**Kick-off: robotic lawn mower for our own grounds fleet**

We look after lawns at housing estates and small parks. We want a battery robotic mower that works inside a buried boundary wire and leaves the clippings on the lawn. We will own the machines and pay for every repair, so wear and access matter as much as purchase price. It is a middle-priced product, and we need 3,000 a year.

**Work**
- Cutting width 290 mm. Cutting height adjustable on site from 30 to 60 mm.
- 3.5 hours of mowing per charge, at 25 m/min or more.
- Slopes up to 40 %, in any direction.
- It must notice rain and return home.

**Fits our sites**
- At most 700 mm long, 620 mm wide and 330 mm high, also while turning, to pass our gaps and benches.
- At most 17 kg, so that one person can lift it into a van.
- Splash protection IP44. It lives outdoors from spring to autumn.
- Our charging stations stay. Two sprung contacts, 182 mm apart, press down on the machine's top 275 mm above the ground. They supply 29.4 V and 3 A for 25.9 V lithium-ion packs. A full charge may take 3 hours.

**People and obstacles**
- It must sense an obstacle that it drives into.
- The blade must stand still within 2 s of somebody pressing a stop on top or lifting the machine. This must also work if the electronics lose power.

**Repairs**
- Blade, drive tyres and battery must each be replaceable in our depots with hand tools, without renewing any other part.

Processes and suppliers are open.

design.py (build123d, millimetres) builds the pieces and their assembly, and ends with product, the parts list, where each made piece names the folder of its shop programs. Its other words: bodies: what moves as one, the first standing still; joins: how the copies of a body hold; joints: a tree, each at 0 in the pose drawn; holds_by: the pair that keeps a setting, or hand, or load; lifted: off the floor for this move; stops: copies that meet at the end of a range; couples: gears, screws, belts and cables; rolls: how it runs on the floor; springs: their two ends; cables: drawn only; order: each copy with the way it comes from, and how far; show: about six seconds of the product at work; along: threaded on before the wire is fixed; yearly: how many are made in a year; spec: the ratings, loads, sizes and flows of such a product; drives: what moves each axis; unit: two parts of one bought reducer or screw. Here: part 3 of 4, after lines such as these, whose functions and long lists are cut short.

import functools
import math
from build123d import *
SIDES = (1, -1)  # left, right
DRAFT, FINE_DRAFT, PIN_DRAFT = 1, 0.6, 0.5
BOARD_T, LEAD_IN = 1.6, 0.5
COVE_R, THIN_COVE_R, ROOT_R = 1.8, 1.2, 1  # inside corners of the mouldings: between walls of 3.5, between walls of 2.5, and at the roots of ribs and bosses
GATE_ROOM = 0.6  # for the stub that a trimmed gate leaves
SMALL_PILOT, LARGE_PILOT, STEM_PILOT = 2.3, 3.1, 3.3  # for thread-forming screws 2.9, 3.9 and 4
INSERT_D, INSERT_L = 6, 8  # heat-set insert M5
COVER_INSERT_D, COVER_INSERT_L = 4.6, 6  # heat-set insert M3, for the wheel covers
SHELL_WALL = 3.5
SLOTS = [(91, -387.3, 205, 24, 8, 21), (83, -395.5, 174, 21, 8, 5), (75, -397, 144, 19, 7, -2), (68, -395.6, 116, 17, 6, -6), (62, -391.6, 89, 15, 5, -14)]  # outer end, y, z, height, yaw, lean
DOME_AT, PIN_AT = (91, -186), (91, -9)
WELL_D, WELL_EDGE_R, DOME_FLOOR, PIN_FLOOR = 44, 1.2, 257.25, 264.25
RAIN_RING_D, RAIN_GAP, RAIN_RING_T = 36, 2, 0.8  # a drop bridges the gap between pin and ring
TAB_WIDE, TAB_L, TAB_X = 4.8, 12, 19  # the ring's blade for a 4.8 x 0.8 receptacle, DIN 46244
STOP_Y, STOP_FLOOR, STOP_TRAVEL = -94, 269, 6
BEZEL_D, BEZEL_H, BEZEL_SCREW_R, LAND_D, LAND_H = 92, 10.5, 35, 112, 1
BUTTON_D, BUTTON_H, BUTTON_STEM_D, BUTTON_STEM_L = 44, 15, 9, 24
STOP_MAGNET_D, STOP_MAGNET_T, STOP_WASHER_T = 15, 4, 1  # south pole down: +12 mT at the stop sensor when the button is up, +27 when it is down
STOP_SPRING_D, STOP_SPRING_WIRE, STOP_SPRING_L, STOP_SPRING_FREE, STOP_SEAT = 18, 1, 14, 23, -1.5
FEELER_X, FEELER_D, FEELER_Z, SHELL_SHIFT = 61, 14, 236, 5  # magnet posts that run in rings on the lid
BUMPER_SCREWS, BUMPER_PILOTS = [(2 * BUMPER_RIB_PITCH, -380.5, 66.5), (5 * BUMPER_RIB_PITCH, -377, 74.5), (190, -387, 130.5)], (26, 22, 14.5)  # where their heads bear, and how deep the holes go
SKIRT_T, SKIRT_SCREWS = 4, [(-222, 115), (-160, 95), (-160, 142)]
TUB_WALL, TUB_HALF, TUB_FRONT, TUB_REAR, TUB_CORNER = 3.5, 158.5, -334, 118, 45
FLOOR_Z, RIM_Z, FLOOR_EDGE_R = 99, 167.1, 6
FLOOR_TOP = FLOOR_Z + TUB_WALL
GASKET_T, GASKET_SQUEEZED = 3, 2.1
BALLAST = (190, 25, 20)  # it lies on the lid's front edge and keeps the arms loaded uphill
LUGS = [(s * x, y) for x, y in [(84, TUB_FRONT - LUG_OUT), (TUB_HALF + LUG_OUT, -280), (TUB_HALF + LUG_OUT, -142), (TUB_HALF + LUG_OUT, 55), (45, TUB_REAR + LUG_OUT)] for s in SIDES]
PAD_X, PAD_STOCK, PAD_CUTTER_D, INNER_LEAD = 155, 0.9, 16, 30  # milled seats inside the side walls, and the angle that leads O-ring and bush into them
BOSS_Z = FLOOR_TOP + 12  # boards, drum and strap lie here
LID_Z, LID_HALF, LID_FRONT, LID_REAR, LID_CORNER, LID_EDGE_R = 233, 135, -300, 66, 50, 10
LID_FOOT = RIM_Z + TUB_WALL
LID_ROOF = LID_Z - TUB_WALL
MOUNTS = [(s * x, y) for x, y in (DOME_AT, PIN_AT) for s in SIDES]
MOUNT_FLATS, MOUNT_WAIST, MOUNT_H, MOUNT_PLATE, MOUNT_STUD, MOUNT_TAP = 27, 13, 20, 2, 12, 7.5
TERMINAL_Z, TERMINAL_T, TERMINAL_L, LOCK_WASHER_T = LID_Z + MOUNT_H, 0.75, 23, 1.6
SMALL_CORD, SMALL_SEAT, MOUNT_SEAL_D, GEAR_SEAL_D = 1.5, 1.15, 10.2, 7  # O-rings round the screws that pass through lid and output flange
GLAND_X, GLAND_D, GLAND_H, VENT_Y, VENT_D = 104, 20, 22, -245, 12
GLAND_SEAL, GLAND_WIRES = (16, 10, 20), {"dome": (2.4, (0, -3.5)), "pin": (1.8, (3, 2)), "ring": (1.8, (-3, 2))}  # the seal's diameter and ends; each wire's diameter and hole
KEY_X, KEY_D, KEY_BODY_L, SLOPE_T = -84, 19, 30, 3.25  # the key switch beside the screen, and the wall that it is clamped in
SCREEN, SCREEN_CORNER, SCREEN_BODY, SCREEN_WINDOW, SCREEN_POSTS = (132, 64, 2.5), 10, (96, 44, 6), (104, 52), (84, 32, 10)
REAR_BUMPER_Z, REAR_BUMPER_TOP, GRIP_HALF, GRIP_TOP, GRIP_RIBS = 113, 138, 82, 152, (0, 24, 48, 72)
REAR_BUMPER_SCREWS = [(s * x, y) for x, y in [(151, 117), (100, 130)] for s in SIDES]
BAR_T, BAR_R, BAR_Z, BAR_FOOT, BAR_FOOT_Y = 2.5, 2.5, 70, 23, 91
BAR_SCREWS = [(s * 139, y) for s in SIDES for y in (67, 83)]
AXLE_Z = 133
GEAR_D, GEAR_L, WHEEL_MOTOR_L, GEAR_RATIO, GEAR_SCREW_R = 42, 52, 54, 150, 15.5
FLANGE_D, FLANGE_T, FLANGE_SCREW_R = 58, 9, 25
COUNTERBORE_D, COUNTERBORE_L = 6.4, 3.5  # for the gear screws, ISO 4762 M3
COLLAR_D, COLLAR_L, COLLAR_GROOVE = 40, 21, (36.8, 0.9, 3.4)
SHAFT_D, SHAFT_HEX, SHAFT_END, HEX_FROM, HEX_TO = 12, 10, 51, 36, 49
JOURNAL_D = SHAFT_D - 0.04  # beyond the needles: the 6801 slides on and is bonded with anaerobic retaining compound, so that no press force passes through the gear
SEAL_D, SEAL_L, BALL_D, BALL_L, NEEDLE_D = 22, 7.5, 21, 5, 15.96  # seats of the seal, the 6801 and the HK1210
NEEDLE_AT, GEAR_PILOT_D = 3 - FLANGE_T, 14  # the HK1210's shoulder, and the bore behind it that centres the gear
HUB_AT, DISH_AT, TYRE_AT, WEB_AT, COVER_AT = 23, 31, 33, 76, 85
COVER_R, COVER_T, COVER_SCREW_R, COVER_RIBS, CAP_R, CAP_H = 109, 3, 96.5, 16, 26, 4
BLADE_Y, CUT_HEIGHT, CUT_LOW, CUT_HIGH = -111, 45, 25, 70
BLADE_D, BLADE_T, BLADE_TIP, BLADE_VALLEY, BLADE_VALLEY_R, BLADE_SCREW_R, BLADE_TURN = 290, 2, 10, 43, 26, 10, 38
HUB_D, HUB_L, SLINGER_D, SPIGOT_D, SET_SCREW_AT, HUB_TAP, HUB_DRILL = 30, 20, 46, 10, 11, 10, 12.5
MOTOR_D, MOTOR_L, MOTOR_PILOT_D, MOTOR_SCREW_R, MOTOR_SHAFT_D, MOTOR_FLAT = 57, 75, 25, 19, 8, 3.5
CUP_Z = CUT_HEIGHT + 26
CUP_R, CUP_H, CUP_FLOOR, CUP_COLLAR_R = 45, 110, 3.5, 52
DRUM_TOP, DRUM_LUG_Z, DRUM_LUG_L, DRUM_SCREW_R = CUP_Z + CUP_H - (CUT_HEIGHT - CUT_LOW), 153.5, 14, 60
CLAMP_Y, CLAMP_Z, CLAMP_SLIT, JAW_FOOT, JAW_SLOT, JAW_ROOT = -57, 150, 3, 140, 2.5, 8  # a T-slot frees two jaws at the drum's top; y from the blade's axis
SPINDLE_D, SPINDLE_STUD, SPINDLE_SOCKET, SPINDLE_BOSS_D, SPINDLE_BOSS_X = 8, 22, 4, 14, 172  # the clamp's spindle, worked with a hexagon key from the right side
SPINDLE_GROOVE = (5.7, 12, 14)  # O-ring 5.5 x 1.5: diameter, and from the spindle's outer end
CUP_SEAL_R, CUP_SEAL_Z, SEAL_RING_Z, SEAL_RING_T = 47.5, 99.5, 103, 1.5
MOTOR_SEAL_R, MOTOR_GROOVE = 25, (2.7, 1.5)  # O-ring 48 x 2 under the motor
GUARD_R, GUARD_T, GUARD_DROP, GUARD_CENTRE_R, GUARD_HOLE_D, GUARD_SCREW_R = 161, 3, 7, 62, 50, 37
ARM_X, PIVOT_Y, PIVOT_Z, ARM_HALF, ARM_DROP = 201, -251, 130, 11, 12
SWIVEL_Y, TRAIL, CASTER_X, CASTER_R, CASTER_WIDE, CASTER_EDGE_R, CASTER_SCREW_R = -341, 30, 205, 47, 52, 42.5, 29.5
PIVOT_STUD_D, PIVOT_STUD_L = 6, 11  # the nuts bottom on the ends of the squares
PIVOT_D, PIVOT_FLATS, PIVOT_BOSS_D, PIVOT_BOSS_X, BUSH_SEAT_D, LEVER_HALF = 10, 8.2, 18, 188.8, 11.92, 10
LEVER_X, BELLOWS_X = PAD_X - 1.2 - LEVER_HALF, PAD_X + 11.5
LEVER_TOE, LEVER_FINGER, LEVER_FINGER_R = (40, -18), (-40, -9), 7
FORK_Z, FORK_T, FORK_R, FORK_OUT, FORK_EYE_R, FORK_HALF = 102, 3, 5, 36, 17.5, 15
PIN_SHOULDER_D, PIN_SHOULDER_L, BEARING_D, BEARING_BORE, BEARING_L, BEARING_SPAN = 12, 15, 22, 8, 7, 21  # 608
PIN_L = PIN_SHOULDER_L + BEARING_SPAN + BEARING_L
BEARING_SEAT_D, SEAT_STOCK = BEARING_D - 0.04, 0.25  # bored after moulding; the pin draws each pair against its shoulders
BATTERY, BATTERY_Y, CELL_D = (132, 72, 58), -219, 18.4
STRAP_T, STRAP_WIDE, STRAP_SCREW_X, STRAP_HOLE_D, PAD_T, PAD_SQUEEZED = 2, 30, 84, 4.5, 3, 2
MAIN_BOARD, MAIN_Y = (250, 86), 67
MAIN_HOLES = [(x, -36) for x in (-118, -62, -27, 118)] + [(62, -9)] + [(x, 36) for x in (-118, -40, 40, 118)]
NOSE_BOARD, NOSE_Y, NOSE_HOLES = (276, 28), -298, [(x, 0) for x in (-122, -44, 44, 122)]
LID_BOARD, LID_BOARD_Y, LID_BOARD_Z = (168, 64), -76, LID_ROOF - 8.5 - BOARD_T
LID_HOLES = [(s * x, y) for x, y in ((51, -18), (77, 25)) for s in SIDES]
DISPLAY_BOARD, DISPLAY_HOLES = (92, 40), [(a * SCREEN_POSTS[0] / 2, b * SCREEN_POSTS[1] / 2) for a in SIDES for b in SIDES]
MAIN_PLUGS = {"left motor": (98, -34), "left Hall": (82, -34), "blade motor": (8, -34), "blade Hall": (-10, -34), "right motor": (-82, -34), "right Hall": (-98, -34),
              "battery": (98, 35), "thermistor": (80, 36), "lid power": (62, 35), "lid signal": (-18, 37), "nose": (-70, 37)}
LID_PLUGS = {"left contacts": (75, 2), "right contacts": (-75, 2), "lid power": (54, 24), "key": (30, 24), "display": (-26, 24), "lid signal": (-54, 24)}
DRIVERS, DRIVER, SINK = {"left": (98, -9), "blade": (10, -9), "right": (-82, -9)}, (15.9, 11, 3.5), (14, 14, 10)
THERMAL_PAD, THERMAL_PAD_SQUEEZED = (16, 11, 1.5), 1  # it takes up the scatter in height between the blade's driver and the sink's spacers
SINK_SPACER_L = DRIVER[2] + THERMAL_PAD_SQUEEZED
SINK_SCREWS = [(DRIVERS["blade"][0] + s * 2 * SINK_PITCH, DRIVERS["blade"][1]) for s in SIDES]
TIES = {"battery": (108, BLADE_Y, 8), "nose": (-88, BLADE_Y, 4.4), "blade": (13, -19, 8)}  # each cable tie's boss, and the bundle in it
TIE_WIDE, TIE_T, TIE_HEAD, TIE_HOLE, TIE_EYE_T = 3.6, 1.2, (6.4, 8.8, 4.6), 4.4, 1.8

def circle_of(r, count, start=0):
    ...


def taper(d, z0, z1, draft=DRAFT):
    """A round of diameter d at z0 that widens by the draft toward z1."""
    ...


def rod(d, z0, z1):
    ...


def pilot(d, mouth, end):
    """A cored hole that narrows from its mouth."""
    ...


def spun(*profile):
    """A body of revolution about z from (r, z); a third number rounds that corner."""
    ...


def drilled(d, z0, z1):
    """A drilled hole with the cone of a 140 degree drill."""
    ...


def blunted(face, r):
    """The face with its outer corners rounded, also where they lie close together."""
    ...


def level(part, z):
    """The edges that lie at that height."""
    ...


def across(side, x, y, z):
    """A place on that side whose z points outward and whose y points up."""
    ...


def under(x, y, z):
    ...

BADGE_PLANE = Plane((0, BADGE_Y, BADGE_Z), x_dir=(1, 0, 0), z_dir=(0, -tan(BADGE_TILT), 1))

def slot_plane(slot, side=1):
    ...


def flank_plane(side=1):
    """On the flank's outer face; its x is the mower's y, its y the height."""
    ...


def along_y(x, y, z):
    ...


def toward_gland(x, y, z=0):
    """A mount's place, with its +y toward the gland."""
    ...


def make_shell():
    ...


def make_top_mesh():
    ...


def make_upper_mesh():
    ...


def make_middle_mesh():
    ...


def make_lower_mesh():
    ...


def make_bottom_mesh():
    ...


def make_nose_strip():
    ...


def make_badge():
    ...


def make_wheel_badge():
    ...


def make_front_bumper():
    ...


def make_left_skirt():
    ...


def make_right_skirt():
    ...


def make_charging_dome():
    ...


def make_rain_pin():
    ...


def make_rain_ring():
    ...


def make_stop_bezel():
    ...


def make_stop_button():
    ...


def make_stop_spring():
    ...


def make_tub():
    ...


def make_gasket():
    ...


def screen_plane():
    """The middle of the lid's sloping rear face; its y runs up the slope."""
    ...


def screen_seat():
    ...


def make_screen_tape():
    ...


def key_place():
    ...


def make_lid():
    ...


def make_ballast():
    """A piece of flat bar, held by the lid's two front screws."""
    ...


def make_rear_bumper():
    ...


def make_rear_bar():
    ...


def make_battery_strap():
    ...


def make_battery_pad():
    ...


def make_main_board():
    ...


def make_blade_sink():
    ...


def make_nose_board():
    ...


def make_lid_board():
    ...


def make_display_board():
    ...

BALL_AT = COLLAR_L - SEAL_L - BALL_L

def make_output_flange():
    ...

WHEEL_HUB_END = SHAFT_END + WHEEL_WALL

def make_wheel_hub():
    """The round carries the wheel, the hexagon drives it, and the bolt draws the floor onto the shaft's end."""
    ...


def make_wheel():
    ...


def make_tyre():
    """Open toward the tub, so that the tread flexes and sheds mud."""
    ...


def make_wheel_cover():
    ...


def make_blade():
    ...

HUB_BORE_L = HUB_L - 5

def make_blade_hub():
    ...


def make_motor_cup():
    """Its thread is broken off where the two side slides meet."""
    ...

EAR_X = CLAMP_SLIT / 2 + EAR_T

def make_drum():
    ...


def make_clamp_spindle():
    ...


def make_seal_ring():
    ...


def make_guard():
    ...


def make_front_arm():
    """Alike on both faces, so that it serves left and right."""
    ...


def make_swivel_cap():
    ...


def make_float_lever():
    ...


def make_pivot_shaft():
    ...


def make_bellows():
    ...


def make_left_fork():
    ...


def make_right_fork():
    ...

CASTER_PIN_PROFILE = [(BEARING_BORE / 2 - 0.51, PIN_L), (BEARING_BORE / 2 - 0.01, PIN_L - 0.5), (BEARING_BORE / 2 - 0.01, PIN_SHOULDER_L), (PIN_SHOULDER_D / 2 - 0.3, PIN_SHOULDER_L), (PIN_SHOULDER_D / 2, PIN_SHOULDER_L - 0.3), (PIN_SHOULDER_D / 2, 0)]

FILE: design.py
CASTER_PIN_HOLES = ((6, 5, 9.5, 12), (4, 3.3, 8.5, 11))  # thread, drill, and how deep each goes


def make_caster_pin():
    """One pin for swivel and axle."""
    (d0, drill0, tap0, deep0), (d1, drill1, tap1, deep1) = CASTER_PIN_HOLES
    with BuildPart() as pin:
        add(spun((0, PIN_L), *CASTER_PIN_PROFILE, (0, 0)))
        add([rod(d0, 0, tap0), drilled(drill0, 0, deep0), rod(d1, PIN_L - tap1, PIN_L), drilled(drill1, PIN_L, PIN_L - deep1)], mode=Mode.SUBTRACT)
    return pin.part


CASTER_SEAT = ARM_X + FORK_OUT - PIN_SHOULDER_L - CASTER_X  # the outer bearing's outer face, from the wheel's middle
INNER_CASTER_SEAT = BEARING_SPAN + BEARING_L - CASTER_SEAT
CASTER_RIM_R, CASTER_STRETCH = CASTER_EDGE_R - 5.5, 0.7  # the tyre is stretched over the rim
CASTER_FLANGE_R = CASTER_RIM_R + 2.9


def make_caster_tyre():
    """Its recesses clear the gates on the hubs' flanges."""
    half, recess, bore = CASTER_WIDE / 2, CASTER_FLANGE_R + GATE_ROOM, CASTER_RIM_R - CASTER_STRETCH
    with BuildPart() as tyre:
        with BuildSketch(Plane.XZ) as section:
            with BuildLine():
                ThreePointArc((CASTER_EDGE_R + 1, -half), (CASTER_R, 0), (CASTER_EDGE_R + 1, half))
                side = [(CASTER_EDGE_R + 1, half), (recess, half), (recess, half - 3), (bore + THIN_COVE_R, half - 3), (bore, half - 3 - THIN_COVE_R)]
                Polyline(*side, *[(r, -z) for r, z in side[::-1]])
            make_face()
            fillet(section.vertices().filter_by(lambda v: v.X > CASTER_EDGE_R), 2.5)
        revolve(axis=Axis.Z)
    return tyre.part


def caster_hub(seat):
    """Half a caster hub, from the wheel's middle plane outward; its bearing ends at seat."""
    half, r, bore, floor = CASTER_WIDE / 2, CASTER_RIM_R, BEARING_D / 2, seat - BEARING_L
    with BuildSketch() as between_bosses:
        Circle(r - 2.7)
        with PolarLocations(CASTER_SCREW_R, 4, 45):
            Circle(3.7, mode=Mode.SUBTRACT)
            Rectangle(r - CASTER_SCREW_R, 4, align=(Align.MIN, Align.CENTER), mode=Mode.SUBTRACT)
    with BuildPart() as hollow:
        extrude(blunted(between_bosses.face(), ROOT_R + 0.3), half - 3, dir=(0, 0, 1), taper=FINE_DRAFT)
        add(taper(2 * bore + 6, 0, half), mode=Mode.SUBTRACT)
        fillet(level(hollow, half - 3), ROOT_R)
    with BuildPart() as hub:
        add(spun((bore - 1.5, 0), (r - 0.15, 0), (r + 0.15, half - 3, THIN_COVE_R), (CASTER_FLANGE_R, half - 3), (CASTER_FLANGE_R - 0.1, half),
                 (bore + 0.75, half), (BEARING_SEAT_D / 2 + LEAD_IN, seat), (BEARING_SEAT_D / 2, seat - LEAD_IN), (BEARING_SEAT_D / 2, floor), (bore - 1.3, floor)))
        add(hollow.part, mode=Mode.SUBTRACT)
    return hub.part


def make_outer_caster_hub():
    half = CASTER_WIDE / 2
    with BuildPart() as hub:
        add(caster_hub(CASTER_SEAT))
        with PolarLocations(CASTER_SCREW_R, 4, 45):
            add(taper(9, half - 5.5, half - 1))
            add([taper(6.2, half - 3, half), taper(3.2, 0, half - 3, FINE_DRAFT)], mode=Mode.SUBTRACT)
    return hub.part


def make_inner_caster_hub():
    with BuildPart() as hub:
        add(caster_hub(INNER_CASTER_SEAT))
        with PolarLocations(CASTER_SCREW_R, 4, 45):
            add([pilot(SMALL_PILOT, 0, 11), pilot(4, CASTER_WIDE / 2, 13.5)], mode=Mode.SUBTRACT)
    return hub.part


# ---------------------------------------------------------------- bought parts

def ring(bore, outside, length):
    with BuildPart() as part:
        add(rod(outside, 0, length))
        add(rod(bore, 0, length), mode=Mode.SUBTRACT)
    return part.part


def disc(d, length):
    with BuildPart() as part:
        add(rod(d, 0, length))
    return part.part


def o_ring(bore, cord):
    with BuildPart() as part:
        Torus((bore + cord) / 2, cord / 2)
    return part.part


def hexagon(flats, z0, z1):
    with BuildPart() as part:
        with BuildSketch(Plane.XY.offset(z0)):
            RegularPolygon(flats / 2, 6, major_radius=False)
        extrude(amount=z1 - z0)
    return part.part


@functools.cache
def screw(d, length, head):
    """head: "cap" ISO 4762, "button" ISO 7380, "cross" ISO 7045, or "pan" for plastics."""
    wide, high, top = {"cap": ({3: 5.5, 5: 8.5, 6: 10}.get(d, 7), d, 0.9), "button": ({6: 10.5}.get(d, 1.9 * d), 0.55 * d, 0.5), "cross": (1.87 * d, 0.8 * d, 0.57), "pan": (1.9 * d, 0.83 * d, 0.66)}[head]
    tip = (0.1 * d, 0.8 * d) if head == "pan" else (0.38 * d, 0.12 * d)
    shoulder = {"cap": 0.9, "button": 0.3, "cross": 0.45, "pan": 0.58}[head]
    with BuildPart() as part:
        add(spun((0, -length), (tip[0], -length), (d / 2, tip[1] - length), (d / 2, 0), (wide / 2, 0), (wide / 2, shoulder * high), (top * wide / 2, high), (0, high)))
        add(hexagon((0.8 if head == "cap" else 0.6) * d, 0.45 * high, high), mode=Mode.SUBTRACT)
    return part.part


def countersunk_screw(d, length):
    """From the top of its head."""
    with BuildPart() as part:
        add(spun((0, -length), (0.1 * d, -length), (d / 2, 0.8 * d - length), (d / 2, -d / 2), (d, 0), (0, 0)))
        add(hexagon(0.6 * d, -0.4 * d, 0), mode=Mode.SUBTRACT)
    return part.part


def set_screw(d, length):
    with BuildPart() as part:
        add(spun((0, -length), (0.38 * d, -length), (d / 2, 0.12 * d - length), (d / 2, 0), (0, 0)))
        add(hexagon(d / 2, -0.75 * d, 0), mode=Mode.SUBTRACT)
    return part.part


def nut(d, flats, high, collar=0):
    with BuildPart() as part:
        add(hexagon(flats, 0, high))
        if collar:
            add(taper(0.94 * flats, high, high + collar, -20))
        add(rod(d, 0, high + collar), mode=Mode.SUBTRACT)
    return part.part


def make_insert():
    with BuildPart() as insert:
        add(rod(INSERT_D, -INSERT_L, 0))
        add(rod(5, -INSERT_L, 0), mode=Mode.SUBTRACT)
    return insert.part


def make_stop_magnet():
    return spun((2.25, 0), (STOP_MAGNET_D / 2, 0), (STOP_MAGNET_D / 2, STOP_MAGNET_T), (4.5, STOP_MAGNET_T), (2.25, STOP_MAGNET_T - 2.25))


def tie_loop(name):
    """Where the bundle passes through that tie."""
    x, y, bundle = TIES[name]
    return Vector(x - bundle / 2 - TIE_HEAD[2] - TIE_HOLE, y, BOSS_Z + (bundle + TIE_T + TIE_HEAD[0]) / 2)


def cable_tie(name):
    """From its screw eye; the loop's axis runs along y."""
    (x, y, bundle), (high, wide, long) = TIES[name], TIE_HEAD
    loop = tie_loop(name) - Vector(x, y, BOSS_Z)
    with BuildPart() as tie:
        with BuildSketch(Plane.XZ):
            with Locations((loop.X, loop.Z)):
                Circle(bundle / 2 + TIE_T)
                Rectangle(bundle / 2 + TIE_T, bundle / 2 + TIE_T, align=(Align.MIN, Align.MAX))
                Circle(bundle / 2, mode=Mode.SUBTRACT)
        extrude(amount=TIE_WIDE / 2, both=True)
        with Locations((-TIE_HOLE, 0)):
            Box(long, wide, high, align=(Align.MAX, Align.CENTER, Align.MIN))
        with BuildSketch():
            Circle(TIE_HOLE)
            Rectangle(TIE_HOLE + 1, 1.4 * TIE_HOLE, align=(Align.MAX, Align.CENTER))
            Circle(TIE_HOLE / 2, mode=Mode.SUBTRACT)
        extrude(amount=TIE_EYE_T)
    return tie.part


def make_pivot_bush():
    return spun((5, -8), (5.8, -8), (6, -7.4), (6, 0), (9, 0), (9, 1), (5, 1))


NEEDLE_BEARING_BORE = 12  # shaft diameter, inside the needles
NEEDLE_BEARING_OD = 16  # outside diameter, once pressed in
NEEDLE_BEARING_L = 10  # width
NEEDLE_BEARING_NEEDLE = 1.5  # needle diameter
NEEDLE_BEARING_N = 22  # needles
NEEDLE_BEARING_WALL = 0.5  # cup wall


def make_needle_bearing_cup():
    with BuildPart() as cup:
        Cylinder(NEEDLE_BEARING_OD / 2, NEEDLE_BEARING_L)
        fillet(cup.edges().filter_by(GeomType.CIRCLE), 0.8 * NEEDLE_BEARING_WALL)  # drawn and rolled over
        Cylinder(NEEDLE_BEARING_OD / 2 - NEEDLE_BEARING_WALL, NEEDLE_BEARING_L - 2 * NEEDLE_BEARING_WALL, mode=Mode.SUBTRACT)
        Cylinder(NEEDLE_BEARING_BORE / 2 + 0.2 * NEEDLE_BEARING_NEEDLE, NEEDLE_BEARING_L, mode=Mode.SUBTRACT)  # the lips keep the cage in
    return Pos(0, 0, NEEDLE_BEARING_L / 2) * cup.part


def make_needle_bearing_needles():
    middle, room = (NEEDLE_BEARING_BORE + NEEDLE_BEARING_NEEDLE) / 2, NEEDLE_BEARING_L - 2 * NEEDLE_BEARING_WALL
    with BuildPart() as needles:
        Cylinder(middle + 0.25 * NEEDLE_BEARING_NEEDLE, room - 0.2)  # the cage
        Cylinder(middle - 0.2 * NEEDLE_BEARING_NEEDLE, room, mode=Mode.SUBTRACT)
        with PolarLocations(middle, NEEDLE_BEARING_N):
            Cylinder(NEEDLE_BEARING_NEEDLE / 2 - 0.01, room - 0.4 * NEEDLE_BEARING_NEEDLE - 0.6)
    return Pos(0, 0, NEEDLE_BEARING_L / 2) * needles.part


def make_shaft_seal():
    r, wide = JOURNAL_D / 2, SEAL_D / 2
    return spun((wide - 0.35, 0), (wide, 0.7), (wide, 6.3), (wide - 0.35, 7), (wide - 1.3, 7), (wide - 1.4, 2), (r + 2.1, 2), (r + 2.4, 6.6), (r + 1.6, 6.6), (r, 5), (r + 1.4, 2), (r + 1.5, 0))


GEAR_BACK = -FLANGE_T - GEAR_L
MOTOR_BACK = GEAR_BACK - WHEEL_MOTOR_L


def make_gear_case():
    r, nose = GEAR_D / 2, -FLANGE_T
    with BuildPart() as case:
        add(spun((6.1, nose + 2), (GEAR_PILOT_D / 2 - 0.32, nose + 2), (GEAR_PILOT_D / 2 - 0.02, nose + 1.7), (GEAR_PILOT_D / 2 - 0.02, nose), (r, nose), (r, GEAR_BACK), (5, GEAR_BACK), (5, GEAR_BACK + 4), (r - 3, GEAR_BACK + 4), (r - 3, nose - 12), (6.1, nose - 12)))
        with PolarLocations(GEAR_SCREW_R, 4):
            add(rod(3, nose, nose - 10.5), mode=Mode.SUBTRACT)
    return case.part


def make_gear_output():
    with BuildPart() as output:
        r, journal, nose, cone = SHAFT_D / 2, JOURNAL_D / 2, SHAFT_HEX / 2 - 0.05, HEX_FROM - 4  # the cone leads the seal's lip from the hexagon onto the round
        add(spun((0, GEAR_BACK + 14), (r, GEAR_BACK + 14), (r, BALL_AT - 2), (journal, BALL_AT - 1), (journal, cone), (nose, HEX_FROM), (nose, SHAFT_END - 0.3), (nose - 0.3, SHAFT_END), (0, SHAFT_END)))
        add(hexagon(SHAFT_HEX - 0.05, cone, HEX_TO - LEAD_IN) & taper(SHAFT_HEX, HEX_TO - LEAD_IN, cone, 45))
        for stage in range(3):
            z = GEAR_BACK + 5 + 11.5 * stage
            add(rod(GEAR_D - 9, z + 8.5, z + 11.5))
            with PolarLocations(10.8, 3):
                add(rod(13.6 if stage == 0 else 13, z, z + 8.5))
        add(rod(6, SHAFT_END - 16, SHAFT_END), mode=Mode.SUBTRACT)
    return output.part


def make_sun_pinion():
    with BuildPart() as pinion:
        add(rod(7.4, GEAR_BACK + 5, GEAR_BACK + 13))
        add(rod(5, GEAR_BACK + 5, GEAR_BACK + 13), mode=Mode.SUBTRACT)
    return pinion.part


def make_wheel_stator():
    r = GEAR_D / 2
    return spun((0, MOTOR_BACK), (r - 1.5, MOTOR_BACK), (r, MOTOR_BACK + 1.5), (r, GEAR_BACK), (2.55, GEAR_BACK), (2.55, GEAR_BACK - 7), (10.5, GEAR_BACK - 7), (10.5, MOTOR_BACK + 13), (2.55, MOTOR_BACK + 13), (2.55, MOTOR_BACK + 6), (0, MOTOR_BACK + 6))


def make_wheel_rotor():
    with BuildPart() as rotor:
        add([rod(5, MOTOR_BACK + 6.1, GEAR_BACK + 13), rod(20, MOTOR_BACK + 13.1, GEAR_BACK - 7.1)])
    return rotor.part


def make_blade_stator():
    r, shaft = MOTOR_D / 2, MOTOR_SHAFT_D / 2 + 0.04
    with BuildPart() as stator:
        add(spun((shaft, -2), (MOTOR_PILOT_D / 2, -2), (MOTOR_PILOT_D / 2, 0), (r, 0), (r, MOTOR_L - 2), (r - 2, MOTOR_L), (0, MOTOR_L), (0, MOTOR_L - 6), (shaft, MOTOR_L - 6), (shaft, MOTOR_L - 16), (14.5, MOTOR_L - 16), (14.5, 11), (shaft, 11)))
        with PolarLocations(MOTOR_SCREW_R, 4, 45):
            add(rod(4, 0, 8.5), mode=Mode.SUBTRACT)
    return stator.part


MOTOR_SHAFT_END = CUT_HEIGHT + BLADE_T + HUB_L - HUB_BORE_L - CUP_Z - CUP_FLOOR


def make_blade_rotor():
    end = MOTOR_SHAFT_END
    with BuildPart() as rotor:
        add(rod(MOTOR_SHAFT_D - 0.02, end, MOTOR_L - 6.1))
        chamfer(rotor.edges().sort_by(Axis.Z)[0], 0.3)
        add(rod(28, 11.1, MOTOR_L - 16.1))
        with Locations(Rot(0, 0, 45) * Pos(MOTOR_FLAT, 0, end)):
            Box(2, MOTOR_SHAFT_D, HUB_BORE_L, align=(Align.MIN, Align.CENTER, Align.MIN), mode=Mode.SUBTRACT)
        add(rod(4, end, end + 11), mode=Mode.SUBTRACT)
    return rotor.part


def make_battery():
    """Seven by three 18650 cells lying in a sleeve, with the protection board along their ends."""
    long, wide, high = BATTERY
    with BuildPart() as pack:
        with BuildSketch(Plane.XZ):
            with Locations((0, high / 2)):
                RectangleRounded(long, high, CELL_D / 2)
        extrude(amount=wide / 2, both=True)
        fillet(pack.edges().filter_by(Axis.Y, reverse=True), 1.5)
        with Locations(*[(k * CELL_D, s * wide / 2, high / 2 + row * CELL_D) for k in range(-3, 4) for row in (-1, 0, 1) for s in (-1,)]):
            Cylinder(CELL_D / 2 - 2, 1, rotation=(90, 0, 0), mode=Mode.SUBTRACT)
    return pack.part


def make_bridge_driver():
    long, wide, high = DRIVER
    with BuildPart() as chip:
        Box(long, wide, high, align=(Align.CENTER, Align.CENTER, Align.MIN))
        with GridLocations(0.65, wide + 1.4, 18, 2):
            Box(0.3, 1.8, 0.3, align=(Align.CENTER, Align.CENTER, Align.MIN))
    return chip.part


def make_heat_sink():
    long, wide, high = SINK
    with BuildPart() as sink:
        Box(long, wide, 2, align=(Align.CENTER, Align.CENTER, Align.MIN))
        with GridLocations((long - 1) / 5, 0, 6, 1):
            Box(1, wide, high, align=(Align.CENTER, Align.CENTER, Align.MIN))
    return sink.part


def make_thermal_pad():
    with BuildPart() as pad:
        Box(*THERMAL_PAD, align=(Align.CENTER, Align.CENTER, Align.MIN))
    return pad.part


def make_touchscreen():
    with BuildPart() as screen:
        with BuildSketch():
            RectangleRounded(*SCREEN[:2], SCREEN_CORNER)
        extrude(amount=SCREEN[2])
        with Locations((0, -2)):
            Box(*SCREEN_BODY, align=(Align.CENTER, Align.CENTER, Align.MAX))
            with Locations(*DISPLAY_HOLES):
                add(rod(5.5, -SCREEN_POSTS[2], 0))
                add(rod(3, -SCREEN_POSTS[2], -3), mode=Mode.SUBTRACT)
    return screen.part


def make_mount_foot():
    with BuildPart() as foot:
        add([Rot(0, 0, 30) * hexagon(MOUNT_FLATS, 0, MOUNT_PLATE), rod(9.4, 0, MOUNT_TAP + 1)])
        add(rod(6, 0, MOUNT_TAP), mode=Mode.SUBTRACT)
    return foot.part


def make_mount_rubber():
    r, top = MOUNT_FLATS / 2, MOUNT_H - MOUNT_PLATE
    with BuildPart() as rubber:
        with BuildSketch(Plane.XZ):
            with BuildLine():
                Spline((r, MOUNT_PLATE + 1), (MOUNT_WAIST / 2, MOUNT_H / 2), (r, top - 1), tangents=((-1, 0.1), (1, 0.1)))
                Polyline((r, top - 1), (r, top), (0, top), (0, MOUNT_TAP + 1), (4.7, MOUNT_TAP + 1), (4.7, MOUNT_PLATE), (r, MOUNT_PLATE), (r, MOUNT_PLATE + 1))
            make_face()
        revolve(axis=Axis.Z)
    return rubber.part


def make_mount_head():
    top = MOUNT_H + MOUNT_STUD
    with BuildPart() as head:
        add([Rot(0, 0, 30) * hexagon(MOUNT_FLATS, MOUNT_H - MOUNT_PLATE, MOUNT_H), spun((0, MOUNT_H), (3, MOUNT_H), (3, top - 0.7), (2.3, top), (0, top))])
    return head.part


def make_ring_terminal():
    with BuildPart() as terminal:
        with BuildSketch():
            Circle(5.8)
            Rectangle(TERMINAL_L - 5, 2.8, align=(Align.MIN, Align.CENTER))
            Circle(3.2, mode=Mode.SUBTRACT)
        extrude(amount=TERMINAL_T)
        with Locations(across(1, TERMINAL_L - 6, 0, TERMINAL_T - 1.65)):
            add(rod(3.3, 0, 6))
            add(rod(1.8, 1, 6), mode=Mode.SUBTRACT)
    return terminal.part


RECEPTACLE_L, BARREL_D = 7, 3


def make_tab_receptacle():
    """From the end of its tab; the lead leaves along y."""
    with BuildPart() as receptacle:
        Box(RAIN_RING_T + 1.2, TAB_WIDE + 0.8, RECEPTACLE_L, align=(Align.CENTER, Align.CENTER, Align.MIN))
        add(along_y(0, 0, 0.3 - BARREL_D / 2) * rod(BARREL_D, -3, 3))
        add(along_y(0, 0, 0.3 - BARREL_D / 2) * rod(1.8, -3, 3), mode=Mode.SUBTRACT)
        Box(RAIN_RING_T, TAB_WIDE, RECEPTACLE_L, align=(Align.CENTER, Align.CENTER, Align.MIN), mode=Mode.SUBTRACT)
    return receptacle.part


def make_gland():
    """Without its seal, it lets the ring terminals through."""
    with BuildPart() as gland:
        add([rod(GLAND_D, -10, 0), hexagon(24, 0, 5), spun((0, 5), (10.2, 5), (10.2, 6), (11.8, 6), (11.8, GLAND_H - 5), (9, GLAND_H), (0, GLAND_H))])
        add([rod(14, -10, GLAND_H), rod(*GLAND_SEAL)], mode=Mode.SUBTRACT)
    return gland.part


def make_gland_seal():
    with BuildPart() as seal:
        add(rod(*GLAND_SEAL))
        add([Pos(*at) * rod(d, *GLAND_SEAL[1:]) for d, at in GLAND_WIRES.values()], mode=Mode.SUBTRACT)
    return seal.part


def make_key_switch():
    r = KEY_D / 2
    with BuildPart() as switch:
        add(spun((0, -KEY_BODY_L), (r - 1, -KEY_BODY_L), (r - 1, -14), (r, -14), (r, 0), (r + 2, 0), (r + 2, 1.5), (r + 0.5, 3), (6, 3), (6, -16), (0, -16)))
    return switch.part


def make_key():
    """The key with the barrel that it turns."""
    with BuildPart() as key:
        add(rod(11.92, -16, 3))
        with BuildSketch(Plane.YZ):
            Rectangle(7, 10, align=(Align.CENTER, Align.MIN))
            with Locations((0, 16)):
                RectangleRounded(21, 18, 6)
            with Locations((0, 20)):
                Circle(2.2, mode=Mode.SUBTRACT)
        extrude(amount=1.1, both=True)
    return key.part


def make_vent():
    with BuildPart() as vent:
        add([rod(VENT_D, -9, 0), hexagon(16, 0, 3), taper(15.5, 3, 6, -20)])
        add(rod(6, -9, 2), mode=Mode.SUBTRACT)
    return vent.part


# ---------------------------------------------------------------- assembly

FLIP = Rot(180, 0, 0)
CASTER_Y = SWIVEL_Y + TRAIL
MOTOR_Z, HUB_Z, BUTTON_END = CUP_Z + CUP_FLOOR, CUT_HEIGHT + BLADE_T, STOP_FLOOR - BUTTON_STEM_L
WASHER_T, NYLON_T = 1.6, 0.8  # ISO 7093 M6; nylon M4
MAIN_TOP = BOSS_Z + BOARD_T
GLANDS = [(s * GLAND_X, STOP_Y) for s in SIDES]

if __name__ == "__main__":
    axles = [across(s, PAD_X, 0, AXLE_Z) for s in SIDES]
    pivots = [across(s, 0, PIVOT_Y, PIVOT_Z) for s in SIDES]
    levers = [across(1, s * LEVER_X, PIVOT_Y, PIVOT_Z) for s in SIDES]
    swivels = [Pos(s * ARM_X, SWIVEL_Y, FORK_Z) for s in SIDES]
    stubs = [across(s, ARM_X + FORK_OUT, CASTER_Y, CASTER_R) * FLIP for s in SIDES]
    pins = [place for pair in zip(swivels, stubs) for place in pair]
    races = [place * Pos(0, 0, PIN_SHOULDER_L + z) for place in pins for z in (0, BEARING_SPAN)]
    casters = [across(s, CASTER_X, CASTER_Y, CASTER_R) for s in SIDES]
    flanks = [flank_plane(s).location * Pos(s * y, z, -SHELL_WALL) * FLIP for s in SIDES for y, z in SKIRT_SCREWS]
    nuts = [place * Pos(0, 0, x) * turn for place in pivots for x, turn in ((LEVER_X - LEVER_HALF, FLIP), (ARM_X + ARM_HALF, Location()))]
    cutter, spindle = Pos(0, BLADE_Y), Location((0, BLADE_Y, HUB_Z), (0, 0, BLADE_TURN))
    display = screen_seat().location * Pos(0, -2, -SCREEN_POSTS[2] - BOARD_T)
    stop, clamp = Pos(0, STOP_Y, STOP_FLOOR), across(-1, 0, BLADE_Y + CLAMP_Y, CLAMP_Z)
    rings = [Location((x, y, PIN_FLOOR), (0, 0, 180 * (x > 0))) for x, y in MOUNTS[2:]]

    insert, flange, gear_case, gear_output, sun, wheel_stator, wheel_rotor = make_insert(), make_output_flange(), make_gear_case(), make_gear_output(), make_sun_pinion(), make_wheel_stator(), make_wheel_rotor()
    wheel, tyre, cover, wheel_badge, shaft_seal = make_wheel(), make_tyre(), make_wheel_cover(), make_wheel_badge(), make_shaft_seal()
    arm, shaft, lever, bush, bellows, cap = make_front_arm(), make_pivot_shaft(), make_float_lever(), make_pivot_bush(), make_bellows(), make_swivel_cap()
    caster_pin, caster_tyre, outer_hub, inner_hub = make_caster_pin(), make_caster_tyre(), make_outer_caster_hub(), make_inner_caster_hub()
    mount_foot, mount_rubber, mount_head, terminal, gland, dome, rain_pin = make_mount_foot(), make_mount_rubber(), make_mount_head(), make_ring_terminal(), make_gland(), make_charging_dome(), make_rain_pin()
    meshes = [make_top_mesh(), make_upper_mesh(), make_middle_mesh(), make_lower_mesh(), make_bottom_mesh()]

    assembly = Compound(children=[
        Location() * make_tub(),  # Tub-1
        *[Pos(x, y, RIM_Z) * insert for x, y in LUGS],  # Rim insert
        *[under(x, y, FLOOR_Z) * insert for x, y in BAR_SCREWS],  # Floor insert
        Pos(0, 0, RIM_Z - GASKET_SQUEEZED) * make_gasket(),  # Gasket-1
        Location() * make_lid(),  # Lid-1
        *[Pos(x, y, LID_FOOT) * screw(5, 10, "cap") for x, y in LUGS[2:]],  # Lid screw
        Pos(0, LUGS[0][1], LID_FOOT) * make_ballast(),  # Ballast-1
        *[Pos(x, y, LID_FOOT + BALLAST[2]) * screw(5, 30, "cap") for x, y in LUGS[:2]],  # Ballast screw
        Location() * make_rear_bar(),  # Rear bar-1
        *[under(x, y, FLOOR_Z - BAR_T) * screw(5, 10, "cap") for x, y in BAR_SCREWS],  # Bar screw
        Location() * make_rear_bumper(),  # Rear bumper-1
        *[under(x, y, REAR_BUMPER_TOP - TUB_WALL) * screw(3.9, 16, "pan") for x, y in REAR_BUMPER_SCREWS],  # Rear bumper screw

        Pos(0, BATTERY_Y, FLOOR_TOP) * make_battery(),  # Battery-1
        Pos(0, BATTERY_Y, FLOOR_TOP + BATTERY[2] + PAD_SQUEEZED - PAD_T) * make_battery_pad(),  # Battery pad-1
        Pos(0, BATTERY_Y, BOSS_Z) * make_battery_strap(),  # Battery strap-1
        *[Pos(s * STRAP_SCREW_X, BATTERY_Y, BOSS_Z + STRAP_T) * screw(3.9, 13, "pan") for s in SIDES],  # Strap screw
        Pos(0, MAIN_Y, BOSS_Z) * make_main_board(),  # Main board-1
        *[Pos(x, MAIN_Y + y, MAIN_TOP) * screw(2.9, 9.5, "pan") for x, y in MAIN_HOLES],  # Main board screw
        *[Pos(x, MAIN_Y + y, MAIN_TOP) * make_bridge_driver() for x, y in DRIVERS.values()],  # Bridge driver
        *[Pos(x, MAIN_Y + y, MAIN_TOP + DRIVER[2]) * make_heat_sink() for x, y in (DRIVERS["left"], DRIVERS["right"])],  # Heat sink
        Pos(0, MAIN_Y, MAIN_TOP + DRIVER[2]) * Pos(DRIVERS["blade"]) * make_thermal_pad(),  # Thermal pad-1
        Pos(0, MAIN_Y, MAIN_TOP + SINK_SPACER_L) * Pos(DRIVERS["blade"]) * make_blade_sink(),  # Blade sink-1
        *[Pos(x, MAIN_Y + y, MAIN_TOP) * ring(3.2, 6, SINK_SPACER_L) for x, y in SINK_SCREWS],  # Sink spacer
        *[under(x, MAIN_Y + y, BOSS_Z) * screw(3, 12, "cross") for x, y in SINK_SCREWS],  # Sink screw

        Pos(0, NOSE_Y, BOSS_Z) * make_nose_board(),  # Nose board-1
        *[Pos(x, NOSE_Y + y, BOSS_Z + BOARD_T) * screw(2.9, 9.5, "pan") for x, y in NOSE_HOLES],  # Nose board screw
        Pos(0, LID_BOARD_Y, LID_BOARD_Z) * make_lid_board(),  # Lid board-1
        *[under(x, LID_BOARD_Y + y, LID_BOARD_Z) * screw(2.9, 9.5, "pan") for x, y in LID_HOLES],  # Lid board screw
        Pos(*TIES["battery"][:2], BOSS_Z) * cable_tie("battery"),  # Battery tie-1
        Pos(*TIES["nose"][:2], BOSS_Z) * cable_tie("nose"),  # Nose tie-1
        Pos(*TIES["blade"][:2], BOSS_Z) * cable_tie("blade"),  # Blade tie-1
        *[Pos(x, y, BOSS_Z + TIE_EYE_T) * screw(3.9, 13, "pan") for x, y, _ in TIES.values()],  # Tie screw
        screen_plane().location * make_screen_tape(),  # Screen tape-1
        screen_seat().location * make_touchscreen(),  # Touchscreen-1
        display * make_display_board(),  # Display board-1
        *[display * under(x, y, 0) * screw(3, 6, "cross") for x, y in DISPLAY_HOLES],  # Display screw
        *[Pos(x, y, LID_Z) * gland for x, y in GLANDS],  # Cable gland
        *[Pos(x, y, LID_Z) * make_gland_seal() for x, y in GLANDS],  # Gland seal
        Pos(0, VENT_Y, LID_Z) * make_vent(),  # Vent-1
        *[under(x, y, LID_ROOF) * nut(GLAND_D, 26, 6) for x, y in GLANDS],  # Gland nut
        under(0, VENT_Y, LID_ROOF) * nut(VENT_D, 17, 4),  # Vent nut-1
        key_place() * make_key_switch(),  # Key switch-1
        key_place() * make_key(),  # Key-1
        key_place() * under(0, 0, -SLOPE_T) * nut(KEY_D, 22, 3),  # Key switch nut-1

        *[axle * flange for axle in axles],  # Output flange
        *[axle * Pos(0, 0, sum(COLLAR_GROOVE[1:]) / 2) * o_ring(36, 2) for axle in axles],  # Flange seal
        *[axle * Pos(x, y, 5) * ring(4.3, 9, NYLON_T) for axle in axles for x, y in circle_of(FLANGE_SCREW_R, 4, 45)],  # Sealing washer
        *[axle * Pos(x, y, 5 + NYLON_T) * screw(4, 12, "button") for axle in axles for x, y in circle_of(FLANGE_SCREW_R, 4, 45)],  # Flange screw
        *[axle * Pos(x, y, COLLAR_L - COUNTERBORE_L) * screw(3, 35, "cap") for axle in axles for x, y in circle_of(GEAR_SCREW_R, 4)],  # Gear screw
        *[axle * Pos(x, y, SMALL_SEAT / 2 - FLANGE_T) * o_ring(3, SMALL_CORD) for axle in axles for x, y in circle_of(GEAR_SCREW_R, 4)],  # Gear screw seal
        *[axle * Pos(0, 0, NEEDLE_AT) * make_needle_bearing_cup() for axle in axles],  # Needle bearing cup
        *[axle * Pos(0, 0, NEEDLE_AT) * make_needle_bearing_needles() for axle in axles],  # Needles
        *[axle * Pos(0, 0, BALL_AT) * ring(15.4, BALL_D, BALL_L) for axle in axles],  # Output bearing outer ring
        *[axle * Pos(0, 0, BALL_AT) * ring(SHAFT_D, 14.9, BALL_L) for axle in axles],  # Output bearing inner ring
        *[axle * under(0, 0, COLLAR_L - 0.5) * shaft_seal for axle in axles],  # Shaft seal
        *[axle * gear_case for axle in axles],  # Gear case
        *[axle * gear_output for axle in axles],  # Gear output
        *[axle * sun for axle in axles],  # Sun pinion
        *[axle * wheel_stator for axle in axles],  # Wheel motor stator
        *[axle * wheel_rotor for axle in axles],  # Wheel motor rotor
        *[axle * wheel for axle in axles],  # Wheel
        *[axle * make_wheel_hub() for axle in axles],  # Wheel hub
        *[axle * Pos(0, 0, WHEEL_HUB_END) * ring(6.4, 18, WASHER_T) for axle in axles],  # Wheel washer
        *[axle * Pos(0, 0, WHEEL_HUB_END + WASHER_T) * screw(6, 16, "cap") for axle in axles],  # Wheel bolt
        *[axle * tyre for axle in axles],  # Tyre
        *[axle * cover for axle in axles],  # Wheel cover
        *[axle * Pos(x, y, WEB_AT - COVER_INSERT_L) * ring(3, COVER_INSERT_D, COVER_INSERT_L) for axle in axles for x, y in circle_of(COVER_SCREW_R, 8, 90)],  # Cover insert
        *[axle * Pos(x, y, WEB_AT + 4.5) * screw(3, 12, "cross") for axle in axles for x, y in circle_of(COVER_SCREW_R, 8, 90)],  # Cover screw
        *[axle * Pos(0, 0, COVER_AT + CAP_H) * wheel_badge for axle in axles],  # Wheel badge

        cutter * Pos(0, 0, (CUP_SEAL_Z + SEAL_RING_Z) / 2) * o_ring(2 * CUP_R - 0.5, 3),  # Cup seal-1
        cutter * Pos(0, 0, SEAL_RING_Z) * make_seal_ring(),  # Seal ring-1
        cutter * make_drum(),  # Drum-1
        *[cutter * Pos(x, y, BOSS_Z + 3.5) * screw(3.9, 13, "pan") for x, y in circle_of(DRUM_SCREW_R, 4, 45)],  # Drum screw
        clamp * Pos(0, 0, EAR_X + 1) * make_clamp_spindle(),  # Clamp spindle-1
        clamp * Pos(0, 0, SPINDLE_BOSS_X - sum(SPINDLE_GROOVE[1:]) / 2) * o_ring(5.5, SMALL_CORD),  # Spindle seal-1
        clamp * Pos(0, 0, EAR_X) * ring(5.3, 10, 1),  # Clamp washer-1
        clamp * under(0, 0, -EAR_X) * nut(5, 8, 4.7),  # Clamp nut-1
        cutter * Pos(0, 0, CUP_Z) * make_motor_cup(),  # Motor cup-1
        cutter * Pos(0, 0, MOTOR_Z - MOTOR_GROOVE[1] / 2) * o_ring(2 * MOTOR_SEAL_R - 2, 2),  # Motor seal-1
        cutter * Pos(0, 0, MOTOR_Z) * make_blade_stator(),  # Blade motor stator-1
        spindle * Pos(0, 0, MOTOR_Z - HUB_Z) * make_blade_rotor(),  # Blade motor rotor-1
        *[cutter * under(x, y, CUP_Z) * screw(4, 10, "button") for x, y in circle_of(MOTOR_SCREW_R, 4, 45)],  # Motor screw
        cutter * Pos(0, 0, CUP_Z) * make_guard(),  # Guard-1
        *[cutter * under(x, y, CUP_Z - GUARD_T) * screw(3.9, 16, "pan") for x, y in circle_of(GUARD_SCREW_R, 4)],  # Guard screw
        spindle * make_blade_hub(),  # Blade hub-1
        spindle * Rot(0, 0, 45) * across(1, MOTOR_FLAT + 10, 0, SET_SCREW_AT) * set_screw(4, 10),  # Hub set screw-1
        spindle * under(0, 0, -BLADE_T) * screw(4, 16, "button"),  # Hub screw-1
        spindle * Pos(0, 0, -BLADE_T) * make_blade(),  # Blade-1
        *[spindle * under(x, y, -BLADE_T) * screw(4, 10, "button") for x, y in circle_of(BLADE_SCREW_R, 4)],  # Blade screw

        *[pivot * place * bush for pivot in pivots for place in (under(0, 0, PAD_X), Pos(0, 0, PIVOT_BOSS_X))],  # Pivot bush
        *[pivot * Pos(0, 0, PIVOT_BOSS_X - 8.7) * o_ring(PIVOT_D, 1.2) for pivot in pivots],  # Pivot seal
        *[pivot * Pos(0, 0, BELLOWS_X) * bellows for pivot in pivots],  # Bellows
        *[pivot * shaft for pivot in pivots],  # Pivot shaft
        *[Pos(s * ARM_X, PIVOT_Y, PIVOT_Z) * arm for s in SIDES],  # Front arm
        *[place * lever for place in levers],  # Float lever
        *[place * Pos(*LEVER_FINGER, -2) * disc(8, 4) for place in levers],  # Lift magnet
        *[place * ring(6.4, 18, WASHER_T) for place in nuts],  # Pivot washer
        *[place * Pos(0, 0, WASHER_T) * nut(PIVOT_STUD_D, 10, 5.2, 1.8) for place in nuts],  # Pivot nut
        *[place * Pos(0, 0, PIN_L) * cap for place in swivels],  # Swivel cap
        swivels[0] * make_left_fork(),  # Left fork-1
        swivels[1] * make_right_fork(),  # Right fork-1
        *[place * caster_pin for place in pins],  # Caster pin
        *[place * under(0, 0, -FORK_T) * ring(6.4, 18, WASHER_T) for place in pins],  # Fork washer
        *[place * under(0, 0, -FORK_T - WASHER_T) * screw(6, 12, "button") for place in pins],  # Fork screw
        *[place * Pos(0, 0, PIN_L) * ring(4.3, 12, 1) for place in pins],  # Pin washer
        *[place * Pos(0, 0, PIN_L + 1) * screw(4, 8, "button") for place in pins],  # Pin screw
        *[place * ring(13.1, BEARING_D, BEARING_L) for place in races],  # Caster bearing outer ring
        *[place * ring(BEARING_BORE, 12.5, BEARING_L) for place in races],  # Caster bearing inner ring
        *[place * Pos(0, 0, PIN_SHOULDER_L + BEARING_L) * ring(8.2, 11, BEARING_SPAN - BEARING_L) for place in pins],  # Bearing spacer
        *[place * caster_tyre for place in casters],  # Caster tyre
        *[place * outer_hub for place in casters],  # Outer caster hub
        *[place * FLIP * inner_hub for place in casters],  # Inner caster hub
        *[place * Pos(x, y, CASTER_WIDE / 2 - 3) * screw(2.9, 32, "pan") for place in casters for x, y in circle_of(CASTER_SCREW_R, 4, 45)],  # Caster screw

        *[Pos(x, y, LID_Z - SMALL_SEAT / 2) * o_ring(7, SMALL_CORD) for x, y in MOUNTS],  # Mount seal
        *[Pos(x, y, LID_Z) * mount_foot for x, y in MOUNTS],  # Mount foot
        *[Pos(x, y, LID_Z) * mount_rubber for x, y in MOUNTS],  # Mount rubber
        *[Pos(x, y, LID_Z) * mount_head for x, y in MOUNTS],  # Mount head
        *[under(x, y, LID_ROOF) * ring(6.4, 18, WASHER_T) for x, y in MOUNTS],  # Mount washer
        *[under(x, y, LID_ROOF - WASHER_T) * screw(6, 12, "cap") for x, y in MOUNTS],  # Mount screw
        *[toward_gland(x, y, TERMINAL_Z) * Rot(0, 0, 90) * terminal for x, y in MOUNTS],  # Ring terminal
        *[Pos(x, y, TERMINAL_Z + TERMINAL_T) * ring(6.1, 11.8, LOCK_WASHER_T) for x, y in MOUNTS],  # Lock washer
        Location() * make_shell(),  # Shell-1
        *[Pos(x, y, DOME_FLOOR) * dome for x, y in MOUNTS[:2]],  # Charging dome
        *[Pos(x, y, PIN_FLOOR) * rain_pin for x, y in MOUNTS[2:]],  # Rain pin
        *[place * make_rain_ring() for place in rings],  # Rain ring
        *[place * Pos(TAB_X, 0, -TAB_L) * make_tab_receptacle() for place in rings],  # Tab receptacle
        *[Pos(s * FEELER_X, STOP_Y, FEELER_Z) * disc(10, 3) for s in SIDES],  # Bump magnet
        *[slot_plane(SLOTS[0], s).location * meshes[0] for s in SIDES],  # Top mesh
        *[slot_plane(SLOTS[1], s).location * meshes[1] for s in SIDES],  # Upper mesh
        *[slot_plane(SLOTS[2], s).location * meshes[2] for s in SIDES],  # Middle mesh
        *[slot_plane(SLOTS[3], s).location * meshes[3] for s in SIDES],  # Lower mesh
        *[slot_plane(SLOTS[4], s).location * meshes[4] for s in SIDES],  # Bottom mesh
        Location() * make_nose_strip(),  # Nose strip-1
        BADGE_PLANE.location * make_badge(),  # Badge-1
        Location() * make_front_bumper(),  # Front bumper-1
        *[along_y(s * x, y, z) * screw(2.9, 13, "pan") for x, y, z in BUMPER_SCREWS for s in SIDES],  # Front bumper screw
        flank_plane(1).location * make_left_skirt(),  # Left skirt-1
        flank_plane(-1).location * make_right_skirt(),  # Right skirt-1
        *[place * ring(3.2, 9, 0.8) for place in flanks],  # Skirt washer
        *[place * Pos(0, 0, 0.8) * screw(2.9, 6.5, "pan") for place in flanks],  # Skirt screw
        stop * make_stop_bezel(),  # Stop bezel-1
        *[stop * under(x, y, -3) * screw(2.9, 9.5, "pan") for x, y in circle_of(BEZEL_SCREW_R, 3, 90)],  # Bezel screw
        stop * Pos(0, 0, STOP_SEAT) * make_stop_spring(),  # Stop spring-1
        stop * make_stop_button(),  # Stop button-1
        under(0, STOP_Y, BUTTON_END) * ring(4.3, 12, STOP_WASHER_T),  # Stop washer-1
        under(0, STOP_Y, BUTTON_END - STOP_WASHER_T) * make_stop_magnet(),  # Stop magnet-1
        under(0, STOP_Y, BUTTON_END - STOP_WASHER_T - STOP_MAGNET_T + 0.5) * countersunk_screw(4, 16),  # Stop screw-1
    ])


# ---------------------------------------------------------------- product

UP, DOWN, FRONT, BACK = [0, 0, 1], [0, 0, -1], [0, -1, 0], [0, 1, 0]
HANDS = {1: "left", -1: "right"}


def every(name, count):
    return [f"{name}-{k + 1}" for k in range(count)]


def on(side, name, each=1, pick=None):
    """The copies of one side, or those picked from them; the left side's come first."""
    own = every(name, 2 * each)[each * (side < 0):][:each]
    return own if pick is None else [own[k] for k in pick]


def made(name, material, finish):
    return {name: {"folder": name.lower().replace(" ", "_"), "material": material, "finish": finish}}


def bought(what, *names, **data):
    return {name: {"bought": what, **data} for name in names}


def stainless(what, *names):
    return bought(what, *names, material="stainless steel 304", finish="stainless steel")


def locked(what, *names):
    return stainless(f"{what} with locking patch", *names)


def thread(male, d, pitch, start, end):
    return {"male": male, "d": d, "pitch": pitch, "from": list(start), "to": list(end)}


def put(copies, way=None, travel=40, **more):
    return {"put": [copies] if isinstance(copies, str) else copies, **({"from": way, "travel": travel} if way else {}), **more}


def drive_unit(side):
    return [copy for name in ("Gear case", "Gear output", "Sun pinion", "Wheel motor stator", "Wheel motor rotor") for copy in on(side, name)]


def bearing(side, k):
    """A 608 of that side: 0 and 1 in the arm, 2 and 3 in the caster."""
    return on(side, "Caster bearing outer ring", 4, [k]) + on(side, "Caster bearing inner ring", 4, [k])


def drive_steps(side):
    out, inward, name = [side, 0, 0], [-side, 0, 0], f"{HANDS[side]} drive"
    return [{"group": name, "steps": [
        put(on(side, "Output flange")), put(on(side, "Needle bearing cup") + on(side, "Needles"), out, 35), put(on(side, "Gear screw seal", 4), inward, 10), put(drive_unit(side), inward, 70),
        put(on(side, "Gear screw", 4), out, 45), put(on(side, "Output bearing outer ring") + on(side, "Output bearing inner ring"), out, 50),
        put(on(side, "Shaft seal"), out, 45), put(on(side, "Flange seal"), out, 55)]},
        put("@" + name, path=[[-side * (SHAFT_END + 4), 0, 0], [0, 0, 90]]), put(on(side, "Sealing washer", 4), out, 10), put(on(side, "Flange screw", 4), out, 20)]


def arm_steps(side):
    out, inward, hand = [side, 0, 0], [-side, 0, 0], HANDS[side]
    return [put(on(side, "Pivot bush", 2, [0]), inward, 12), put(on(side, "Pivot seal"), out, 15), put(on(side, "Pivot bush", 2, [1]), out, 12), put(on(side, "Bellows"), out, 30),
            {"group": f"{hand} arm", "steps": [
                put(on(side, "Front arm")), put(bearing(side, 0), DOWN, 25), put(on(side, "Bearing spacer", 2, [0]), UP, 25), put(bearing(side, 1), UP, 15), put(on(side, "Pivot shaft"), inward, 40),
                put(on(side, "Pivot washer", 2, [1]), out, 20), put(on(side, "Pivot nut", 2, [1]), out, 20)]},
            put(f"@{hand} arm", out, 70),
            {"group": f"{hand} lever", "steps": [put(on(side, "Float lever")), put(on(side, "Lift magnet"), inward, 10)]},
            put(f"@{hand} lever", path=[[-side * 33, 0, 0], [0, 0, 70]]), put(on(side, "Pivot washer", 2, [0]), inward, 16), put(on(side, "Pivot nut", 2, [0]), inward, 16)]


def caster_steps(side):
    out, inward, hand = [side, 0, 0], [-side, 0, 0], HANDS[side]
    return [{"group": f"{hand} caster", "steps": [
        put(on(side, "Caster tyre")), put(on(side, "Inner caster hub"), inward), put(on(side, "Outer caster hub"), out), put(on(side, "Caster screw", 4), out),
        put(bearing(side, 2), out, 25), put(on(side, "Bearing spacer", 2, [1]), inward, 40), put(bearing(side, 3), inward, 25)]},
        {"group": f"{hand} fork", "steps": [
            put(f"{hand.title()} fork-1"), put(on(side, "Caster pin", 2, [0]), UP, 10), put(on(side, "Fork washer", 2, [0]), DOWN, 10), put(on(side, "Fork screw", 2, [0]), DOWN, 20),
            put(on(side, "Caster pin", 2, [1]), inward, 10), put(on(side, "Fork washer", 2, [1]), out, 10), put(on(side, "Fork screw", 2, [1]), out, 20),
            put(f"@{hand} caster", inward, 70), put(on(side, "Pin washer", 2, [1]), inward, 25), put(on(side, "Pin screw", 2, [1]), inward, 30)]},
        put(f"@{hand} fork", DOWN, 60), put(on(side, "Pin washer", 2, [0]), UP, 10), put(on(side, "Pin screw", 2, [0]), UP, 15), put(on(side, "Swivel cap"), UP, 15)]


def wheel_steps(side):
    out, name = [side, 0, 0], f"{HANDS[side]} wheel"
    return [{"group": name, "steps": [put(on(side, "Wheel hub")), put(on(side, "Wheel"), out), put(on(side, "Cover insert", 8), out, 12)]},  # moulded over its hub
            put("@" + name, out), put(on(side, "Wheel washer"), out), put(on(side, "Wheel bolt"), out), put(on(side, "Tyre"), out, 60),
            put(on(side, "Wheel cover"), out, 20), put(on(side, "Cover screw", 8), out, 25), put(on(side, "Wheel badge"), out, 10)]


def cable(d, colour, *points):
    """A point is a place and the cable's direction there, on the frame unless a body comes first."""
    return {"d": d, "finish": f"{colour} rubber", "through": [[p[0] if len(p) == 3 else "frame", [round(v, 1) for v in p[-2]], [round(v, 2) for v in p[-1]]] for p in points]}


def socket(name, rise=20):
    """The last stretch of a cable, down into its plug on the main board."""
    x, y = MAIN_PLUGS[name]
    return [((x, MAIN_Y + y, MAIN_TOP + high), DOWN) for high in (rise, 0)]


def lid_socket(name, shift=0, drop=14):
    """The last stretch of a cable, up into its plug under the lid board."""
    x, y = LID_PLUGS[name]
    return [((x, LID_BOARD_Y + y + shift, LID_BOARD_Z - low), UP) for low in (drop, 0)]


def wheel_cables(side):
    """The one with the outer plug runs above the other."""
    back, s, y = side * (PAD_X + MOTOR_BACK), side, MAIN_Y + MAIN_PLUGS["left motor"][1]
    inner, outer = sorted(((4, "black", f"{HANDS[side]} motor"), (3, "grey", f"{HANDS[side]} Hall")), key=lambda lead: abs(MAIN_PLUGS[lead[2]][0]))
    return [cable(*outer[:2], ((back, 0, AXLE_Z + 10), (-s, 0, 0)), ((back - 17 * s, y / 2, AXLE_Z + 15), (0, 1, 0.2)), ((back, y, AXLE_Z + 20), (s, 0, 0)), ((back + 39 * s, y, AXLE_Z + 20), (s, 0, 0)), *socket(outer[2], 18)),
            cable(*inner[:2], ((back, 0, AXLE_Z), (-s, 0, 0)), ((back - 17 * s, y / 2, AXLE_Z + 6), (0, 1, 0.25)), ((back, y, AXLE_Z + 12), (s, 0, 0)), ((back + 26 * s, y, AXLE_Z + 12), (s, 0, 0)), *socket(inner[2], 13))]


def tied(name, side=0, d=0):
    """The straight stretch of a cable through its tie, on that side of the bundle."""
    return [(tie_loop(name) + Vector(side * (TIES[name][2] - d - 0.3) / 2, y), BACK) for y in (-4, 4)]


def blade_cable(d, colour, side, plug):
    """Its loop above the cup follows the height setting."""
    top, x = MOTOR_Z + MOTOR_L, MAIN_PLUGS[plug][0]
    return cable(d, colour, ("cup", (3 * side, BLADE_Y, top), UP), ("cup", (3 * side, BLADE_Y, top + 15), UP), ((4 * side, BLADE_Y + 14, LID_Z - 28), (0, 0.7, 1)),
                 ((4 * side, BLADE_Y + 42, LID_Z - 18), BACK), ((3 * side, BLADE_Y + 69, LID_Z - 45), DOWN), ((3 * side, BLADE_Y + 69, 141), DOWN), *tied("blade", side, d),
                 ((0.5 * x, 1, 138), (0.01 * x, 0, 1)), ((0.75 * x, 17, 154), (0.02 * x, 1, 0)), *socket(plug, 22))


def contact_cable(wire, colour, start, pin):
    """From a terminal under the shell, through its hole in a gland's seal, to that pin of its plug on the lid board."""
    (d, hole), (x, y, z), side, way = GLAND_WIRES[wire], start, math.copysign(1, start[0]), math.copysign(1, STOP_Y - start[1])
    gx, gy, plug = side * (GLAND_X + hole[0]), STOP_Y + hole[1], f"{HANDS[side]} contacts"
    (px, py, low), _ = lid_socket(plug, 3.5 * pin)[0]
    return cable(d, colour, ("shell", start, (0, way, 0)), ("shell", (x, y + 12 * way, z), (0, way, 0)), ((gx, gy - 11 * way, LID_Z + GLAND_H + 10), (0, way, 0)), ((gx, gy, LID_Z + GLAND_H - 1), DOWN), ((gx, gy, low), DOWN),
                 (((gx + px) / 2, (gy + py) / 2, low - 15 - hole[0]), Vector(px - gx, py - gy).normalized()), *lid_socket(plug, 3.5 * pin))


def terminal_end(mount):
    x, y = mount
    return x, y + math.copysign(TERMINAL_L - 1, STOP_Y - y), TERMINAL_Z - 0.9


def receptacle_end(side):
    return side * (PIN_AT[0] - TAB_X), PIN_AT[1] - 3, PIN_FLOOR - TAB_L + 0.3 - BARREL_D / 2


def lid_lead(colour, plug, *over):
    """From the main board over those points to a loop beside the cup; with it the lid can be stood next to the tub."""
    s, z = math.copysign(1, LID_PLUGS[plug][0]), LID_FOOT + 6
    loop = [((s * 134, -20, z), FRONT), ((s * 134, -135, z), FRONT), ((s * 104, -165, z), (-s, 0, 0)), ((s * 74, -135, z), BACK), ((s * 64, -80, z), (-s * 0.3, 1, 0.1))]
    return cable(5, colour, *[(at, UP) for at, _ in socket(plug)[::-1]], *over, *loop, *lid_socket(plug))


GEARMOTOR = "brushless planetary gear motor 42 mm, 24 V 30 W, 150:1, 15 Nm, with Hall sensors"
BLADE_MOTOR = "brushless motor 57 mm, 24 V 120 W, 3000 rpm, with Hall sensors and winding thermistor"
KEY_SWITCH = "key switch 19 mm, on-off, 30 V 3 A, IP67 with its panel seal; the key comes out when it is off"
